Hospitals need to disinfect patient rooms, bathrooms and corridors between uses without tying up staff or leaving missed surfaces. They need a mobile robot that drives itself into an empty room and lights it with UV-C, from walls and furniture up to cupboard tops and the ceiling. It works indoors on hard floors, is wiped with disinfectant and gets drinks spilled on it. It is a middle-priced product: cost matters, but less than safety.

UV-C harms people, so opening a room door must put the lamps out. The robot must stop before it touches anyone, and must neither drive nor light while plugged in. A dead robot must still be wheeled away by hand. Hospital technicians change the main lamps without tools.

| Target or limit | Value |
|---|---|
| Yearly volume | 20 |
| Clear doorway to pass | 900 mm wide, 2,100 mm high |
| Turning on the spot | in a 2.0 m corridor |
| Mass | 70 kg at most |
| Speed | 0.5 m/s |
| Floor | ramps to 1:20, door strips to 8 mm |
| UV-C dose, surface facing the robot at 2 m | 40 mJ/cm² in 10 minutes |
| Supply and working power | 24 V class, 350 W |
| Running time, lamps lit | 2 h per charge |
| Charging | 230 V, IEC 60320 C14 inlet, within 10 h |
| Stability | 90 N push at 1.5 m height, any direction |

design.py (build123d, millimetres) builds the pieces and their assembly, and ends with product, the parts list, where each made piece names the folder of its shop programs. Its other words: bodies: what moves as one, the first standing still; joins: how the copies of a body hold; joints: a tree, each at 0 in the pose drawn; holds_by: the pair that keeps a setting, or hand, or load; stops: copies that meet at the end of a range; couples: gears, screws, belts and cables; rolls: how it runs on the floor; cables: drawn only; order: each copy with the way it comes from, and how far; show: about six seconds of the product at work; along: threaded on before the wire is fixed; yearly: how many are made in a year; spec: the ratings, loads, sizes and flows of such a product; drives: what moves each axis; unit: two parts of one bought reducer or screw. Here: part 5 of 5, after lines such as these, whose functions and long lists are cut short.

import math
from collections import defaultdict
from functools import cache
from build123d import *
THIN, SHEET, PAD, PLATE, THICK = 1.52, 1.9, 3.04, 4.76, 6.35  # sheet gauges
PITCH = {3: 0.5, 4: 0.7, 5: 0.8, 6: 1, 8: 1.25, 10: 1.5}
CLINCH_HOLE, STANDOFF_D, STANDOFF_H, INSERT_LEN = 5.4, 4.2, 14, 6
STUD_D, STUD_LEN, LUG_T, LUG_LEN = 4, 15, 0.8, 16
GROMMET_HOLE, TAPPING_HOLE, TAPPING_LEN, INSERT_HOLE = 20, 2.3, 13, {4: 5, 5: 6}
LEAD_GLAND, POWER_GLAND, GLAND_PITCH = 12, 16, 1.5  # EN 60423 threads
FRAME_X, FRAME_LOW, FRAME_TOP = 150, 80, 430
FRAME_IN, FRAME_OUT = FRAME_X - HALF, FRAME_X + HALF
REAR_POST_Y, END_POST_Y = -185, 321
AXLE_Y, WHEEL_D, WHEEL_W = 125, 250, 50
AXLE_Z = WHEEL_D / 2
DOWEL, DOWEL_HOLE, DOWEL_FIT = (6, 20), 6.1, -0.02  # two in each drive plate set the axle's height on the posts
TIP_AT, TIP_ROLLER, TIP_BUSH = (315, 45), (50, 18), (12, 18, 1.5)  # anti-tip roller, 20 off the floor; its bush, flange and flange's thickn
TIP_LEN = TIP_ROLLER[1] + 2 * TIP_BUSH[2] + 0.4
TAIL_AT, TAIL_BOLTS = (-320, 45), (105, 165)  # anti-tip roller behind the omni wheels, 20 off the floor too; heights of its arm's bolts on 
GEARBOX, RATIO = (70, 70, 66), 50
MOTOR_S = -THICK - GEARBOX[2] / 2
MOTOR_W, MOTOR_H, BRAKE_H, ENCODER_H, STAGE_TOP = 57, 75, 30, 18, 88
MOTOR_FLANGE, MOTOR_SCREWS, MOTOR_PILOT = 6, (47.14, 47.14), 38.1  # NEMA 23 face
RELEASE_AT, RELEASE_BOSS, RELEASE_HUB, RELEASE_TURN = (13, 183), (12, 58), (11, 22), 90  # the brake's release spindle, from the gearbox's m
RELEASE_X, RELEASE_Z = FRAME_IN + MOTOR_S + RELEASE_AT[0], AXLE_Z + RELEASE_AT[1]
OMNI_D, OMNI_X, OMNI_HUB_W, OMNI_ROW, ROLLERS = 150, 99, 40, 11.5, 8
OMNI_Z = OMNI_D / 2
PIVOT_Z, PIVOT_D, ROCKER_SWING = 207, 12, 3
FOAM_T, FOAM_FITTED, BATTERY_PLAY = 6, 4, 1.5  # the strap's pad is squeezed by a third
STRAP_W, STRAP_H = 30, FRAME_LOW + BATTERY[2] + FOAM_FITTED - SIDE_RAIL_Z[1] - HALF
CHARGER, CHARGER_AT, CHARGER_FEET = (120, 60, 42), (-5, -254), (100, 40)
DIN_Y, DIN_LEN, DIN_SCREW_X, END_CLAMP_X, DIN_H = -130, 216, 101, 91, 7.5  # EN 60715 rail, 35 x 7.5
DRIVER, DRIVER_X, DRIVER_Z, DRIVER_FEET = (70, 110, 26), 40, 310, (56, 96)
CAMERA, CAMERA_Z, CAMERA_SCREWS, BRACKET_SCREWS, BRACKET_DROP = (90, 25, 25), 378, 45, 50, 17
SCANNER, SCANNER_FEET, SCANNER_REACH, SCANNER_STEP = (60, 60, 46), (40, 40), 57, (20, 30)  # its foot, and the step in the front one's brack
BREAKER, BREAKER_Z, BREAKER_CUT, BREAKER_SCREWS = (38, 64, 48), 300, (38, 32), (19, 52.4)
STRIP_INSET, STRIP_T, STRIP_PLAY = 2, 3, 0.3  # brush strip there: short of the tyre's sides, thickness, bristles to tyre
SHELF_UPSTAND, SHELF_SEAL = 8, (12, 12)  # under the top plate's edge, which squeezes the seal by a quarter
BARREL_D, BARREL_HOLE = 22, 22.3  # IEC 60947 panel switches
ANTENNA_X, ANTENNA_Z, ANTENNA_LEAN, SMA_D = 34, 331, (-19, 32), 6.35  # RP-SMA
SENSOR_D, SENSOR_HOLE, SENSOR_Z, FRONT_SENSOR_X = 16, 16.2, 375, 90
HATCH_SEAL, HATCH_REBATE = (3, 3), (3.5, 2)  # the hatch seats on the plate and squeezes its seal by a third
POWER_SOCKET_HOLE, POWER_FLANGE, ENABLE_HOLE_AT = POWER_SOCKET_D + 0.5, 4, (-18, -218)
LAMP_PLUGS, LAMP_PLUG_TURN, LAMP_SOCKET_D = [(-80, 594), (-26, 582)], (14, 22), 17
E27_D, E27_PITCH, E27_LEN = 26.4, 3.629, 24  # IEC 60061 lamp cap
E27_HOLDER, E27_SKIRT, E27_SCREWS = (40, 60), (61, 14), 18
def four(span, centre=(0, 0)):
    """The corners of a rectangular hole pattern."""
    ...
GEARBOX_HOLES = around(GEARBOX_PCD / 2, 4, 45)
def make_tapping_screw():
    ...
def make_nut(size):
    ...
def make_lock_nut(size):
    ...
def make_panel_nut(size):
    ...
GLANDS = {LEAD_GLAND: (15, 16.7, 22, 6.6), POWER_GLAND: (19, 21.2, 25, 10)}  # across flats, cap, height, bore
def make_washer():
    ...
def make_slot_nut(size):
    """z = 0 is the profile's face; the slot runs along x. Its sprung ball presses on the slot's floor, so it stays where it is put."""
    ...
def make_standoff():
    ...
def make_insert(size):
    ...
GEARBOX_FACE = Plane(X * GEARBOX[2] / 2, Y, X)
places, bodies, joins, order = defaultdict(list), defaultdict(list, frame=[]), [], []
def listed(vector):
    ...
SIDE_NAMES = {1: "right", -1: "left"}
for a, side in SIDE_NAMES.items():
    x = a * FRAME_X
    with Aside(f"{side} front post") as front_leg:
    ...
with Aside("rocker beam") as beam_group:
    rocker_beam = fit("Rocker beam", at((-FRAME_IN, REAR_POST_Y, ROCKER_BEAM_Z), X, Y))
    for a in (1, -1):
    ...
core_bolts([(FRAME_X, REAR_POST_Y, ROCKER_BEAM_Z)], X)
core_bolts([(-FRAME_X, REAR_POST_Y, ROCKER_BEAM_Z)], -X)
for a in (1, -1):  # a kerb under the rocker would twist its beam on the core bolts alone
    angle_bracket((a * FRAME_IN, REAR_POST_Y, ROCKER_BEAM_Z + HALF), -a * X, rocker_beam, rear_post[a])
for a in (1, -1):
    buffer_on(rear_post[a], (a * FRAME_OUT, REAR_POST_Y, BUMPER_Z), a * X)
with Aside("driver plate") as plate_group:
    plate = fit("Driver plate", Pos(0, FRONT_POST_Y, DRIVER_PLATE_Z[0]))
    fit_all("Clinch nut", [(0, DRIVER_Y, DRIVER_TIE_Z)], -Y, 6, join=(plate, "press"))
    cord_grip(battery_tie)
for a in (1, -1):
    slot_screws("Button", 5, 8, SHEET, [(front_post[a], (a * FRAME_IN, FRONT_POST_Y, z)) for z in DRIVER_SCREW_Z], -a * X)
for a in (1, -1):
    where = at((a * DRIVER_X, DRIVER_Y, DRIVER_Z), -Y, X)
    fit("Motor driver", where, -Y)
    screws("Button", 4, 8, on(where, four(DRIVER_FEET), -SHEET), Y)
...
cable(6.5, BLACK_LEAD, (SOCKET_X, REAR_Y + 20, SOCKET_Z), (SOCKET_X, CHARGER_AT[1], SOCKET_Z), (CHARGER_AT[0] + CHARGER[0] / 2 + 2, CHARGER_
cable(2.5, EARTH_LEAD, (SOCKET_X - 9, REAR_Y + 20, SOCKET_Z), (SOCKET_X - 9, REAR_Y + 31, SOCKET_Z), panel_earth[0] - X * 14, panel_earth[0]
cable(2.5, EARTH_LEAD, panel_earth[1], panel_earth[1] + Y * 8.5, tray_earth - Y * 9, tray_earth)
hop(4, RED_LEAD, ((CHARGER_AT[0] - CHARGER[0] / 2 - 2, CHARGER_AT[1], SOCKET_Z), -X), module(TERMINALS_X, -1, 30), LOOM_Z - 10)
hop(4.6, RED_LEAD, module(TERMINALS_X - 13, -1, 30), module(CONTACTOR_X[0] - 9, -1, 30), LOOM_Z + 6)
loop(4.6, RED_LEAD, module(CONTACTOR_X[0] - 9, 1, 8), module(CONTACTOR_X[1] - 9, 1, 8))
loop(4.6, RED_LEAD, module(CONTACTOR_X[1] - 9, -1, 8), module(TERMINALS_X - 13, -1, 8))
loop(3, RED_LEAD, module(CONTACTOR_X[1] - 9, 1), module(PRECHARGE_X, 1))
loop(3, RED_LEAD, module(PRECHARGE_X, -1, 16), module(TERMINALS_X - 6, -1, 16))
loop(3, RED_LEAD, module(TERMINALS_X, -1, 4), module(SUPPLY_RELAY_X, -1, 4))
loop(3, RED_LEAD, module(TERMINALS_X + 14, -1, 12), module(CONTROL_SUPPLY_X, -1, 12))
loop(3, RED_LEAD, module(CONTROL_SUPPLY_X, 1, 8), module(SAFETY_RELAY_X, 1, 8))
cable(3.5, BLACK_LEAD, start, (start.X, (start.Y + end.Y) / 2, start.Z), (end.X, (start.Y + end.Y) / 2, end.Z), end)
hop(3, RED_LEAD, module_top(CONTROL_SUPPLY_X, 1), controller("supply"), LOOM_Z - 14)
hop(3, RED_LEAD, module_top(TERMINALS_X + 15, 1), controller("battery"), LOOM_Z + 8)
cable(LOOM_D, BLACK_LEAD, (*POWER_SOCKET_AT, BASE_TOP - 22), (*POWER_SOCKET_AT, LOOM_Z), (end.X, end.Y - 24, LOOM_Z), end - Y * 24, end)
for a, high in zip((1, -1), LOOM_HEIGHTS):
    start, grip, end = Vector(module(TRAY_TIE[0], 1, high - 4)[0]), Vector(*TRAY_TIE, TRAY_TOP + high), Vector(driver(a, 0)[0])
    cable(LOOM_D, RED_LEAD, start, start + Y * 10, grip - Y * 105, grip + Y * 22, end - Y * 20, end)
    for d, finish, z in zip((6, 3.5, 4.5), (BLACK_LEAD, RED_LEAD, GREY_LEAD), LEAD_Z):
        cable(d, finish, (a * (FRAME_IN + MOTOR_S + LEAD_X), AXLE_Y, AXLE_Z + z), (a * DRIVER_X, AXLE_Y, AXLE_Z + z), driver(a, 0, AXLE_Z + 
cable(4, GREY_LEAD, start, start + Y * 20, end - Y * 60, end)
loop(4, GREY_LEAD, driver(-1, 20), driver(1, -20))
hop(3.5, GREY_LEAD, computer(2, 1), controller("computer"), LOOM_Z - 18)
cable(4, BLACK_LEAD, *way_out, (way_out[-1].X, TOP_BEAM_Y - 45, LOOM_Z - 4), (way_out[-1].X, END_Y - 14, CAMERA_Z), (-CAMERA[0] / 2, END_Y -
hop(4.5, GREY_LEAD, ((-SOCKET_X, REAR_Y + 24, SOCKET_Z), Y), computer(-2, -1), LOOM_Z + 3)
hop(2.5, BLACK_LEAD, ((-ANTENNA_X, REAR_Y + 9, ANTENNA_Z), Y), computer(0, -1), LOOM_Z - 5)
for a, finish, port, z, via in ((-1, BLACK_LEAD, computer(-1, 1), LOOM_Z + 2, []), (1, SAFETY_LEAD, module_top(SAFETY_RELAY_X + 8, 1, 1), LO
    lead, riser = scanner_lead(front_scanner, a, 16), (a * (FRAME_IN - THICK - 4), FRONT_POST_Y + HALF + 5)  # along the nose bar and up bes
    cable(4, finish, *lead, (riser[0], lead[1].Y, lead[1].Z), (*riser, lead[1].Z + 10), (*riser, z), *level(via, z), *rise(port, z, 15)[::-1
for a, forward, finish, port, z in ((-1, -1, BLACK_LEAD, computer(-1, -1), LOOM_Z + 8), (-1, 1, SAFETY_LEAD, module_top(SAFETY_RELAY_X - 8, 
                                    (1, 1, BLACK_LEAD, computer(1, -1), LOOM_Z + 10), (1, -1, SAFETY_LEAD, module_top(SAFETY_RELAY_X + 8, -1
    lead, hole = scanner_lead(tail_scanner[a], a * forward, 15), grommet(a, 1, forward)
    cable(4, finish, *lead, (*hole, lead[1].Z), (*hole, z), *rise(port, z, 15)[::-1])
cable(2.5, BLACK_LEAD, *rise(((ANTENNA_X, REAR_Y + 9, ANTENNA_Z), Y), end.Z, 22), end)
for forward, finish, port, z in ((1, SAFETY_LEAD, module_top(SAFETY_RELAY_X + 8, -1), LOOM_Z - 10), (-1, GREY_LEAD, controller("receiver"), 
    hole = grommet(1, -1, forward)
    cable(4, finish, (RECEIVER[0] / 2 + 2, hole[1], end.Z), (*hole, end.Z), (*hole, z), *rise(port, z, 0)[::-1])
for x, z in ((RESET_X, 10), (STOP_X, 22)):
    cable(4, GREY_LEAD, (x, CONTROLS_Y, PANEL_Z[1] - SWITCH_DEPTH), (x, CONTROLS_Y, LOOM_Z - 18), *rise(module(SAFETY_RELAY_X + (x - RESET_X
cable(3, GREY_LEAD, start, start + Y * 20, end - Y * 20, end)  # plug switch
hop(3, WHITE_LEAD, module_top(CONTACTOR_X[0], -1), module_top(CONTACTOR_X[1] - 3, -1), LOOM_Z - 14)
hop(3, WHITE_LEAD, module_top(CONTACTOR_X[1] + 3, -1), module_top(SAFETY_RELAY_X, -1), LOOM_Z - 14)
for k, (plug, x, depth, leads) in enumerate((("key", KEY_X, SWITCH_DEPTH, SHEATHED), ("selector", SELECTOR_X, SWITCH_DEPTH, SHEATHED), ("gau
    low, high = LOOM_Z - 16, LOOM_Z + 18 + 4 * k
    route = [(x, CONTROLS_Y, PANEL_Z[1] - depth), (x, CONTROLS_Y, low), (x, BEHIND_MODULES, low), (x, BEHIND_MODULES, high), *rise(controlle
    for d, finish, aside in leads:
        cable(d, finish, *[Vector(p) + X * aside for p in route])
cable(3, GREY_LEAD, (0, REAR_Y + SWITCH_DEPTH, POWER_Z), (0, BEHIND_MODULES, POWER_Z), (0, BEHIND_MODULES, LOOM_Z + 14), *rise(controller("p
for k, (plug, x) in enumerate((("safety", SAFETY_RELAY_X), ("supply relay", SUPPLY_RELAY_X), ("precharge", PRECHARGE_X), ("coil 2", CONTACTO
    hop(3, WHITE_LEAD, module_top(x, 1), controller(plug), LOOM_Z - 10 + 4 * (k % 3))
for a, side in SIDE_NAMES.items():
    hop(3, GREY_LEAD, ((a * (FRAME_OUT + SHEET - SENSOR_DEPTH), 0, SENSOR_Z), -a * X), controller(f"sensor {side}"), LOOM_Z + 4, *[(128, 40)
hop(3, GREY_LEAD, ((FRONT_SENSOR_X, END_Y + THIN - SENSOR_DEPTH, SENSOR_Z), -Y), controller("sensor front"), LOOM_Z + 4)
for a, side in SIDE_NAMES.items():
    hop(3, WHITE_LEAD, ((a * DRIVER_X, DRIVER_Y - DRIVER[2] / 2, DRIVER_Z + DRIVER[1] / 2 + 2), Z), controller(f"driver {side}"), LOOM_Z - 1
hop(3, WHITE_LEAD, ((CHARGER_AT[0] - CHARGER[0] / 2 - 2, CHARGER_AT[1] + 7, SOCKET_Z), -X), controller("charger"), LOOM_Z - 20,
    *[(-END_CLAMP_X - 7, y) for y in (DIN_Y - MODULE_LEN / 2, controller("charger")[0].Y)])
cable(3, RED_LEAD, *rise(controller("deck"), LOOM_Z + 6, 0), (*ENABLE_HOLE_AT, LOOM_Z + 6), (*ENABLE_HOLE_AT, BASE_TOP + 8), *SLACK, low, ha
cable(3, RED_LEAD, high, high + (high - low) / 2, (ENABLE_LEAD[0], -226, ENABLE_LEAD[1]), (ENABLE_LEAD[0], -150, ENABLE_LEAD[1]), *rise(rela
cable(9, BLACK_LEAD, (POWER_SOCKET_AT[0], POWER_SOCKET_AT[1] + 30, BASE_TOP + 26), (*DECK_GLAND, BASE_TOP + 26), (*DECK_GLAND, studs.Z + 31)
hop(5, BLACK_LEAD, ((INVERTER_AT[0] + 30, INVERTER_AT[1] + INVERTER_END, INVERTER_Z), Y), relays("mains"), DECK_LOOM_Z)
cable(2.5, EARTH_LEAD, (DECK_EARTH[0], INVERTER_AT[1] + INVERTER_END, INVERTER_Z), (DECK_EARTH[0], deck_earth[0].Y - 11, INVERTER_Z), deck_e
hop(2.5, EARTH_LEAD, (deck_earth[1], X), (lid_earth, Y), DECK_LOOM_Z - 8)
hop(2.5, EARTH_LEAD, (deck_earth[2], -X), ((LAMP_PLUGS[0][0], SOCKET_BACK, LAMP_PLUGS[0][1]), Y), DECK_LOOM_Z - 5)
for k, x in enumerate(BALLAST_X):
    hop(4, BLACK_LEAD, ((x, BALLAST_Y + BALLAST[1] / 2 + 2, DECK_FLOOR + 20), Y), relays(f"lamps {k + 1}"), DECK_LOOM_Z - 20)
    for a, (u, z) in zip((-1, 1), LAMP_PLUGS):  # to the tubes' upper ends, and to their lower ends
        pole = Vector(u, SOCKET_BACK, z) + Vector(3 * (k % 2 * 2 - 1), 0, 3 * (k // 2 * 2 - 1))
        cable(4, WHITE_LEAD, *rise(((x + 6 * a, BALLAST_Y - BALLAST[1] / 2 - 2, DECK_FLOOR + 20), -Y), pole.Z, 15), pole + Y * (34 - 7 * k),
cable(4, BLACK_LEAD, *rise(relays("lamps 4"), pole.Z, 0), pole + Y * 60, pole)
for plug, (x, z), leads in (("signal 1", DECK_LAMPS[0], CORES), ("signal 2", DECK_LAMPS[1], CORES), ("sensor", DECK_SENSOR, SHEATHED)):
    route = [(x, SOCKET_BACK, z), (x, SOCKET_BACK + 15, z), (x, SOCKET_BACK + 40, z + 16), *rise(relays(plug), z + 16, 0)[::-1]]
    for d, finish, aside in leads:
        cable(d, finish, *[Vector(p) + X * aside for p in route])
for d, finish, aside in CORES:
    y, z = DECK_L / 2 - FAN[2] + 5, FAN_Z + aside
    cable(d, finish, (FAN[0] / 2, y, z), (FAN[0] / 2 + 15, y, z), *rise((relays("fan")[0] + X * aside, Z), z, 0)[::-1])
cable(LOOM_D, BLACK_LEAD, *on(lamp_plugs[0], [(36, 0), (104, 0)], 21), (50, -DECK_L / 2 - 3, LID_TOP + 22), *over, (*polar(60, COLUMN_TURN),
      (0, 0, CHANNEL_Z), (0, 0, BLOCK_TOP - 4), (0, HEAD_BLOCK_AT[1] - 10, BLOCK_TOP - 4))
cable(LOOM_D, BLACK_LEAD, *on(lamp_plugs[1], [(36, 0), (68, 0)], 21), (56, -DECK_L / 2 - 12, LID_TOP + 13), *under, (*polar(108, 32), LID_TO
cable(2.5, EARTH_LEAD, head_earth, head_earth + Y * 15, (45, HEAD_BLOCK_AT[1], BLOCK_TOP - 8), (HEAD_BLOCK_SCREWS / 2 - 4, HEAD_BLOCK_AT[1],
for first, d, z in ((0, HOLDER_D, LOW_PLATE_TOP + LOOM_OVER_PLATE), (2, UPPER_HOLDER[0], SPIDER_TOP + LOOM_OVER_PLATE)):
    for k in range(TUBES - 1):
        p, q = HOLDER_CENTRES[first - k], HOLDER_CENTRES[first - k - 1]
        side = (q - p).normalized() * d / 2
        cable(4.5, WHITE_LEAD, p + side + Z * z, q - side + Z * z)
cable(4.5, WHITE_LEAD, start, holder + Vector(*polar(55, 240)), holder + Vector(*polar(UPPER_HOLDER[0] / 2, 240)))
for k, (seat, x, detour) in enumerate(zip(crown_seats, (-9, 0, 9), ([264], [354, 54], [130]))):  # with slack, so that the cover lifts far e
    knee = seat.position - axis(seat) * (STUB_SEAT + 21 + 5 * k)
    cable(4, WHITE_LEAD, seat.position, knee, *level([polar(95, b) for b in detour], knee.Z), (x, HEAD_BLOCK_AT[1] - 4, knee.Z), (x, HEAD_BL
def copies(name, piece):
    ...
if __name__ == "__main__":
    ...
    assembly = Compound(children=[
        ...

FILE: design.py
        *copies("Insert M5", make_insert(5)),  # Insert M5
        *copies("Lock nut M3", make_lock_nut(3)),  # Lock nut M3
        *copies("Lock nut M4", make_lock_nut(4)),  # Lock nut M4
        *copies("Lock nut M6", make_lock_nut(6)),  # Lock nut M6
        *copies("Lock nut M8", make_lock_nut(8)),  # Lock nut M8
        *copies("Lock nut M10", make_lock_nut(10)),  # Lock nut M10
        *copies("Nut M4", make_nut(4)),  # Nut M4
        *copies("Panel nut M16", make_panel_nut(SENSOR_D)),  # Panel nut M16
        *copies("Panel nut M17", make_panel_nut(LAMP_SOCKET_D)),  # Panel nut M17
        *copies("Panel nut M22", make_panel_nut(BARREL_D)),  # Panel nut M22
        *copies("Slot nut M5", make_slot_nut(5)),  # Slot nut M5
        *copies("Slot nut M6", make_slot_nut(6)),  # Slot nut M6
        *copies("Standoff", make_standoff()),  # Standoff
        *copies("Tapping screw", make_tapping_screw()),  # Tapping screw
        *copies("Washer M6", make_washer()),  # Washer M6
    ])


# ================================================================ product
def made(material, finish, *names):
    return {n: {"folder": n.lower().replace(" ", "_"), "material": material, "finish": finish} for n in names}


def bought(name, finish, grams, *threads, **more):
    return {"bought": name, "finish": finish, "grams": grams, **({"threads": [t for some in threads for t in some]} if threads else {}), **more}

def thread(size, start, end, male=False, pitch=None):
    return [{"male": male, "d": size, "pitch": pitch or PITCH[size], "from": listed(start), "to": listed(end)}]


def feet(span, size=4):
    return [t for x, y in four(span) for t in thread(size, (x, y, 0), (x, y, 8))]


def barrel_thread(size):
    return thread(size, (0, 0, 0), (0, 0, -13), True, 1)


SCREW_STANDARD = {"Cap": "ISO4762", "Button": "ISO7380", "Countersunk": "ISO10642"}
SCREWS = {n: {"bought": f"{SCREW_STANDARD[n.split()[0]]} {n.split()[2]}", "finish": "blackened steel" if n.startswith("Countersunk") else "stainless steel"} for n in places if " screw M" in n}
REDUCER = "right-angle planetary gearbox 50:1, size 60, hollow output 16 H7, 30 N m"
MOTOR = "brushless motor 24 V 100 W 3000 rpm with 1000-line encoder and 0.15 N m brake, whose hand release latches and has a switch"
DRIVE_WHEEL = "drive wheel 250 x 50, polyurethane on cast aluminium, bore 20 H7 with keyway"
OMNI_WHEEL = "double omni wheel 150 mm, 16 rollers, 50 kg"
TIP_WHEEL = "anti-tip wheel 50 x 18 with its bush, polyamide, 60 kg"
TUBE_LAMP, SPRUNG_HOLDER = "UV-C germicidal tube lamp T8 G13 30 W, 254 nm", "G13 plunger lamp holder 600 V 2 A, spring-loaded, 18 mm of travel"
CROWN_LAMP = "self-ballasted UV-C lamp E27 230 V 10 W, ozone-free"
KEY_SWITCH, STOP_BUTTON = "key switch 22 mm 24 V 3 A, IP65", "emergency stop button 22 mm, two break contacts, 24 V 3 A, IP65"
BLACK, GREY, LIT, ALU = "black plastic", "light grey plastic", "#5ff2ff plastic", "aluminium"
WHEEL_RATED, WHEEL_PEAK, WHEEL_SPEED = 13, 27, 230  # 0.32 N m x 50 x 0.85; twice that at the driver's 12 A limit; 0.5 m/s and ramps of 1 m/s2, set in the driver

product = {
    "name": "UV-C disinfection mobile robot",
    "yearly": 20,
    "pieces": {
        **made("aluminium 6063-T6", ALU, "Rear post", "Middle post", "Front post", "End post", "Side rail", "Tie rail", "Top rail", "Top beam", "Rocker beam", "Rocker bar",
               "Rocker leg", "Nose bar", "Bridge rail", "Bridge foot", "Deck post", "Deck side", "Deck rear beam", "Deck front beam", "Column"),
        **made("aluminium 6061-T6", ALU, "Drive plate", "Bearing housing", "Pivot block", "Bridge joiner", "Foot spacer", "Column flange", "Socket plate", "Scanner hanger", "Tail arm"),
        **made("aluminium 6061-T6", "black paint", "Deck floor", "Deck lid", "Bolt plate"),
        **made("aluminium 5052-H32", ALU, "Floor plate", "Battery strap", "Electronics tray", "Driver plate", "Camera bracket", "Scanner bracket"),
        **made("aluminium 5052-H32", "#a9aca6 paint", "Rear panel", "Front panel", "Side panel"),
        **made("aluminium 5052-H32", "#2b3290 paint", "Corner cover"),
        **made("aluminium 5052-H32", "#222224 paint", "Hatch"),
        **made("mild steel S235", "zinc steel", "Rocker cheek", "Axle plate"),
        **made("steel C45", "blackened steel", "Wheel shaft"),
        **made("stainless steel 303", "stainless steel", "Bearing spacer", "Wheel cap", "Pivot pin", "Omni axle", "Omni spacer", "Axle collar"),
        **made("stainless steel 304", "stainless steel", "Release lever"),
        **made("ASA", "#222224 plastic", "Top plate"),
        **made("ABS V0", BLACK, "Deck rear panel", "Deck front panel"),
        # Round mains parts: sintered from flame-retardant powder, UL 94 V-0 in the 3 mm walls (such as PA 2210 FR)
        **made("PA12", "black paint", "Lower ring", "Head tray", "Head cover", "Crown hub"),
        **made("PA12", GREY, "Lever cup"),
        **made("FR4", "green plastic", "Controller board", "Relay board"),
        **SCREWS,
        "Nut M4": {"bought": "ISO4032 M4"},
        **{f"Lock nut M{d}": {"bought": f"ISO10511 M{d}"} for d in (3, 4, 6, 8, 10)},
        **{f"Insert M{d}": {"bought": f"INSERT M{d}x{INSERT_LEN}"} for d in (4, 5)},
        **{f"Slot nut M{d}": bought(f"T-slot nut M{d} with spring ball, for slot 8", "zinc steel", 6.5, thread(d, (0, 0, -0.5), (0, 0, -6.5)), material="steel") for d in (5, 6)},
        **{f"Panel nut M{d}": bought(f"panel nut M{d} x 1", "chrome", 3, thread(d, (0, 0, 0), (0, 0, 3), pitch=1), material="brass") for d in (BARREL_D, LAMP_SOCKET_D, SENSOR_D)},
        "Washer M6": bought("thick washer DIN 7349 for M6", "zinc steel", 4.6, material="steel"),
        "Safety washer": bought("serrated safety washer S8, 13 x 8.4 x 0.8", "blackened steel", 0.5, material="spring steel"),
        **{f"Cable gland M{d}": {"bought": f"GLAND M{d}", "finish": BLACK} for d in GLANDS},
        "Gland nut": bought(f"lock nut M{POWER_GLAND} x 1.5 for a cable gland", "chrome", 3, thread(POWER_GLAND, (0, 0, 0), (0, 0, 2.8), pitch=GLAND_PITCH), material="brass"),
        "Cord grip": bought("cord grip: cable tie 4.6 wide with a screw eye for M4", BLACK, 1.5, material="PA6"),
        "Antenna nut": bought("SMA bulkhead nut 1/4-36", "brass", 0.4, thread(SMA_D, (0, 0, 0), (0, 0, 2), pitch=0.706)),
        "Tapping screw": {"bought": f"TAPPING 2.9x{TAPPING_LEN}"},
        "Clinch nut": {"bought": "CLINCH M4"},
        "Standoff": {"bought": f"STANDOFF M3x{STANDOFF_H}"},
        "Earth stud": {"bought": f"STUD M{STUD_D}x{STUD_LEN}"},
        "Toothed washer": bought("toothed lock washer DIN 6798 A 4.3", "zinc steel", 0.2, material="spring steel"),
        "Earth lug": bought("crimp ring lug M4 for 1.5 mm2, earth terminal", "tin", 0.6, material="copper"),
        "Dowel": {"bought": f"ISO2338 {DOWEL[0]}x{DOWEL[1]}"},
        "Foot cap": bought("push-in end cap with ribbed pegs for 60 x 60 corner profile", BLACK, 6, material="PA6"),
        "E-clip": {"bought": "DIN6799 9"},
        "Bore circlip": bought("circlip DIN 472 42 x 1.75", "blackened steel", 6, material="spring steel", flexible=True),
        "Shaft circlip": bought("circlip DIN 471 20 x 1.2", "blackened steel", 1.5, material="spring steel"),
        "Gearbox key": bought("parallel key DIN 6885 A 5 x 5 x 40", "steel", 8),
        "Wheel key": bought("parallel key DIN 6885 A 6 x 6 x 36", "steel", 10),
        **{f"{name} bearing {ring} ring": {"bought": f"BEARING {size}"} for name, size in (("Wheel", 6004), ("Omni", 6001)) for ring in ("inner", "outer")},
        "Flanged bush": bought("sintered bronze flanged bush 12 x 16 x 12", "bronze", 10, material="sintered bronze"),
        "Buffer": bought("rubber buffer 20 x 15 with M6 stud", "black rubber", 9, thread(6, (0, 0, 0), (0, 0, -7), True), material="rubber"),
        "Angle bracket": bought("die-cast angle bracket 28 x 28 for slot 8", ALU, 16),
        "Grommet": bought("rubber grommet for a 20 mm hole in 2 mm sheet", "black rubber", 2, material="rubber"),
        "Foam pad": bought(f"self-adhesive EPDM foam strip {STRAP_W} x {FOAM_T}", "black rubber", 5, material="foam"),
        "Shelf seal": bought(f"self-adhesive closed-cell EPDM foam strip {SHELF_SEAL[0]} x {SHELF_SEAL[1]}", "black rubber", 6, material="foam"),
        "Hatch seal": bought(f"self-adhesive closed-cell EPDM foam strip {HATCH_SEAL[0]} x {HATCH_SEAL[1]}", "black rubber", 1.3, material="foam"),
        "Brush strip": bought(f"self-adhesive strip brush {STRIP_T} thick with polyamide bristles, cut to {WHEEL_W - 2 * STRIP_INSET}", BLACK, 3, material="PA6"),
        "Wheel centre": bought(DRIVE_WHEEL, ALU, 1250, material="aluminium"),
        "Wheel tread": bought(DRIVE_WHEEL, "#1f6238 plastic", 1000, material="polyurethane"),
        "Omni hub": bought(OMNI_WHEEL, "#70262a paint", 330, material="aluminium"),
        "Omni roller": bought(OMNI_WHEEL, "black rubber", 10, material="polyurethane"),
        "Anti-tip roller": bought(TIP_WHEEL, BLACK, 36, material="PA6"),
        "Anti-tip bush": bought(TIP_WHEEL, "zinc steel", 13, material="steel"),
        "Gearbox case": bought(REDUCER, ALU, 900, *[thread(4, (x, y, STAGE_TOP), (x, y, STAGE_TOP - 8)) for x, y in four(MOTOR_SCREWS)],
                               *[thread(6, GEARBOX_FACE.from_local_coords((x, y, 0)), GEARBOX_FACE.from_local_coords((x, y, -14))) for x, y in GEARBOX_HOLES]),
        "Gearbox output": bought(REDUCER, "steel", 250),
        "Gearbox input": bought(REDUCER, "steel", 200),
        "Motor stator": bought(MOTOR, "black paint", 560),
        "Motor rotor": bought(MOTOR, "steel", 200),
        "Motor brake": bought(MOTOR, "zinc steel", 250),
        "Release spindle": bought(MOTOR, "zinc steel", 30),
        "Motor encoder": bought(MOTOR, BLACK, 40),
        "Motor driver": bought("brushless motor driver 24 V 6 A, 15 A peak, CANopen, with brake output and an isolated running contact with off-delay", "black paint", 200, feet(DRIVER_FEET)),
        "Battery": bought("LiFePO4 battery 25.6 V 40 Ah with protection board (BMS), thermistor and CAN port", "#2a3340 plastic", 8800),
        "Charger": bought("LiFePO4 charger 230 V to 29.2 V 5 A, IP65, with fuse and a drive-inhibit contact that is open while it has mains", "black paint", 550, feet(CHARGER_FEET)),
        "Computer": bought("mini computer 24 V (9 to 36) 25 W with Wi-Fi, CAN, RS-232, USB and four Ethernet ports", "dark grey paint", 500),
        "DIN rail": bought(f"top-hat rail EN 60715 35 x 7.5 x {DIN_LEN}", "zinc steel", 76),
        "End clamp": bought("snap-on end stop for 35 mm rail", GREY, 7),
        "Breaker": bought("two-pole DC circuit breaker and isolator switch 40 A, for a panel, with guarded rocker", BLACK, 220,
                          *[thread(3, (x, y, -THIN), (x, y, -THIN - 6)) for x, y in four(BREAKER_SCREWS)]),
        "Contactor": bought("DC contactor 40 A with mirror contact, coil 24 V 3 W", GREY, 200),
        "Terminal block": bought("distribution terminal block 3 x 40 A with branch fuses", GREY, 110),
        "Precharge module": bought("precharge module: 6 A relay with 4.7 ohm 25 W resistor, coil 24 V", GREY, 80),
        "Supply relay": bought("slim interface relay 6 A, coil 24 V", GREY, 35),
        "Safety relay": bought("configurable safety relay 24 V 3 W with four two-channel inputs for contacts or OSSDs, cross-fault detection, monitored reset and feedback loop", "yellow plastic", 180),
        "Control supply": bought("DC converter 24 V to 24 V 15 W", "dark grey plastic", 70),
        "Depth camera": bought("stereo depth camera, USB 5 V 2 W", ALU, 72, *[thread(3, (a * CAMERA_SCREWS / 2, 0, 0), (a * CAMERA_SCREWS / 2, 0, 6)) for a in (1, -1)]),
        "Laser scanner": bought("safety laser scanner 270 degrees, data to 10 m, protective field to 4 m with two OSSD outputs, 24 V (10 to 30) 4 W", BLACK, 250, feet(SCANNER_FEET, 3)),
        "Radio receiver": bought("safety radio receiver 2.4 GHz, 24 V (10 to 30) 2 W with two stop and two door contacts, a set with its remote stop and door switches", "dark grey plastic", 180),
        "Presence detector": bought("passive infrared presence sensor M16, 5 V, 5 m, output high while it sees nobody", "dark grey plastic", 12, barrel_thread(SENSOR_D)),
        "Power button": bought("lit push button 22 mm 24 V, blue", "#5a55ff plastic", 25, barrel_thread(BARREL_D)),
        "Reset button": bought("push button 22 mm 24 V, IP65", BLACK, 22, barrel_thread(BARREL_D)),
        "Selector": bought("selector switch 22 mm 24 V, IP65", BLACK, 25, barrel_thread(BARREL_D)),
        "Key switch": bought(KEY_SWITCH, "chrome", 45, barrel_thread(BARREL_D)),
        "Switch key": bought(KEY_SWITCH, "chrome", 14),
        "Stop switch": bought(STOP_BUTTON, "chrome", 35, barrel_thread(BARREL_D)),
        "Stop mushroom": bought(STOP_BUTTON, "#b81c28 plastic", 10),
        "Battery gauge": bought("battery gauge display 24 V for 8 LiFePO4 cells, IP65 with its panel gasket", "#6f7399 plastic", 20),
        "Mains inlet": bought("mains inlet socket IEC 60320 C14 250 V 10 A with an insulating cover over its tabs", BLACK, 12),
        "Plug switch": bought("plunger switch 16 mm 24 V 3 A, contact closed while pressed, IP65", BLACK, 12, barrel_thread(SENSOR_D)),
        "Inlet lid": bought("self-closing spring lid 36 x 60 for a panel socket, with a stop stud", "stainless steel", 38),
        "Network socket": bought("RJ45 panel socket, D size", BLACK, 20),
        "Antenna": bought("2.4 GHz rod antenna with RP-SMA bulkhead", BLACK, 14, thread(SMA_D, (0, 0, 0), (0, 0, -9), True, 0.706)),
        "Power socket": bought("three-pole panel socket 30 A", BLACK, 25, thread(24, (0, 0, 16), (0, 0, POWER_FLANGE), True, 1)),

        "Power plug": bought("three-pole right-angle plug 30 A", BLACK, 55, thread(24, (0, 0, POWER_FLANGE + 0.5), (0, 0, 16), pitch=1)),
        "Lamp socket": bought("9-pole panel socket M17 630 V 3 A", BLACK, 14, barrel_thread(LAMP_SOCKET_D), thread(LAMP_SOCKET_D, (0, 0, 10), (0, 0, 2), True, 1)),
        "Lamp plug": bought("9-pole right-angle plug M17 630 V 3 A", "#23263a plastic", 25, thread(LAMP_SOCKET_D, (0, 0, 2.5), (0, 0, 10), pitch=1)),
        "Lead coupler": bought("8-pole in-line plug and socket M8, 30 V 1.5 A", BLACK, 6),
        "Signal lamp": bought("LED indicator 16 mm 24 V", "dark grey plastic", 10, barrel_thread(SENSOR_D)),
        "Inverter": bought("sine inverter 24 V to 230 V 600 W with fuse", "#33507a paint", 1500),
        "Ballast": bought("instant-start electronic ballast 230 V for two 30 W T8 tubes, with arc cut-off", "black paint", 220),
        "Fan": bought("fan 80 x 25, 24 V 2 W", BLACK, 75),
        "Fan filter": bought("filter guard 80 mm", BLACK, 14),
        "Lower tube holder": bought("G13 end-on lamp holder 600 V 2 A", "white plastic", 20),
        "Upper tube holder": bought(SPRUNG_HOLDER, "white plastic", 18),
        "Holder plunger": bought(SPRUNG_HOLDER, "white plastic", 8),
        "Head terminals": bought("plug-in terminal block 9-pole 630 V with earth terminal", "white plastic", 20),
        "UV tube lamp": bought(TUBE_LAMP, LIT, 124, material="glass"),
        "Tube cap": bought(TUBE_LAMP, ALU, 3),
        "Crown holder": bought("E27 lamp holder 250 V 4 A", "#d5d2c8 plastic", 45, thread(E27_D, (0, 0, E27_HOLDER[1]), (0, 0, E27_HOLDER[1] - E27_LEN), pitch=E27_PITCH)),
        "Crown lamp base": bought(CROWN_LAMP, "#dcdce0 plastic", 55, thread(E27_D, (0, 0, 0), (0, 0, -E27_LEN), True, E27_PITCH)),
        "Crown lamp glass": bought(CROWN_LAMP, LIT, 25, material="glass"),
    },
    "bodies": dict(bodies),
    "joins": joins,
    "joints": [
        *[{"name": f"{side} wheel", "type": "hinge", "on": "frame", "moves": f"{side} wheel", "at": [a * FRAME_X, AXLE_Y, AXLE_Z], "axis": [-1, 0, 0]} for a, side in SIDE_NAMES.items()],
        *[{"name": f"{side} rotor", "type": "hinge", "on": "frame", "moves": f"{side} rotor", "at": [a * (FRAME_IN + MOTOR_S), AXLE_Y, AXLE_Z + STAGE_TOP], "axis": [0, 0, a]} for a, side in SIDE_NAMES.items()],
        {"name": "rocker", "type": "hinge", "on": "frame", "moves": "rocker", "at": [0, REAR_POST_Y, PIVOT_Z], "axis": [0, 1, 0], "range": [-ROCKER_SWING, ROCKER_SWING],
         "holds_by": "load"},  # a balance beam: the floor's push on its two wheels sets it, and it tilts only on a threshold
        *[{"name": f"{side} omni wheel", "type": "hinge", "on": "rocker", "moves": f"{side} omni wheel", "at": [a * OMNI_X, REAR_POST_Y, OMNI_Z], "axis": [-1, 0, 0]} for a, side in SIDE_NAMES.items()],
        *[{"name": f"{side} anti-tip roller", "type": "hinge", "on": "frame", "moves": f"{side} anti-tip roller", "at": [a * (FRAME_IN + TIP_LEN / 2), *TIP_AT], "axis": [-1, 0, 0]}
          for a, side in SIDE_NAMES.items()],
        *[{"name": f"{side} tail roller", "type": "hinge", "on": "frame", "moves": f"{side} tail roller", "at": [a * (FRAME_OUT - TIP_LEN / 2), *TAIL_AT], "axis": [-1, 0, 0]}
          for a, side in SIDE_NAMES.items()],
        *[{"name": f"{side} brake release", "type": "hinge", "on": "frame", "moves": f"{side} brake release", "at": [a * RELEASE_X, AXLE_Y, RELEASE_Z], "axis": [0, a, 0],
           "range": [0, RELEASE_TURN], "holds_by": [f"Release spindle-{k + 1}", f"Motor brake-{k + 1}"]} for k, (a, side) in enumerate(SIDE_NAMES.items())],
    ],
    "stops": [{"joint": "rocker", "at": -a * ROCKER_SWING, "between": [rocker_leg[a], f"Buffer-{k + 1}"]} for k, a in enumerate(SIDE_NAMES)],
    "couples": [{"follows": f"{side} rotor", "drive": f"{side} wheel", "ratio": RATIO, "between": [f"Gearbox input-{k + 1}", f"Gearbox output-{k + 1}"], "unit": True} for k, side in enumerate(SIDE_NAMES.values())],
    "drives": [{"joint": f"{side} wheel", "by": [f"Motor stator-{k + 1}", f"Motor rotor-{k + 1}"], "rated": WHEEL_RATED, "peak": WHEEL_PEAK, "speed": WHEEL_SPEED, "brake": True} for k, side in enumerate(SIDE_NAMES.values())],
    "rolls": {"along": [0, 1, 0], "wheels": [*[[f"{side} wheel", f"Wheel tread-{k + 1}"] for k, side in enumerate(SIDE_NAMES.values())],
                                             *[[f"{side} omni wheel", *omni_rollers[a]] for a, side in SIDE_NAMES.items()]]},
    "cables": cables,
    "order": order,
    "show": [{"move": {"roll": 400}, "seconds": 1.5}, {"light": True, "seconds": 1}, {"move": {"roll": 800}, "seconds": 2, "steady": True}, {"light": False, "seconds": 0.5},
             {"move": {"roll": 0}, "seconds": 2.5}],
    # The supply is a 25.6 V battery of the 24 V class; the lamps and the charger work at 230 V
    "spec": {"grams": 55000, "size": [None, None, 1930], "volts": 24, "watts": 350, "run_hours": 2,
             "loads": [{"joint": "right wheel", "newton_metres": WHEEL_PEAK}]},  # the left drive is made of the same pieces
}
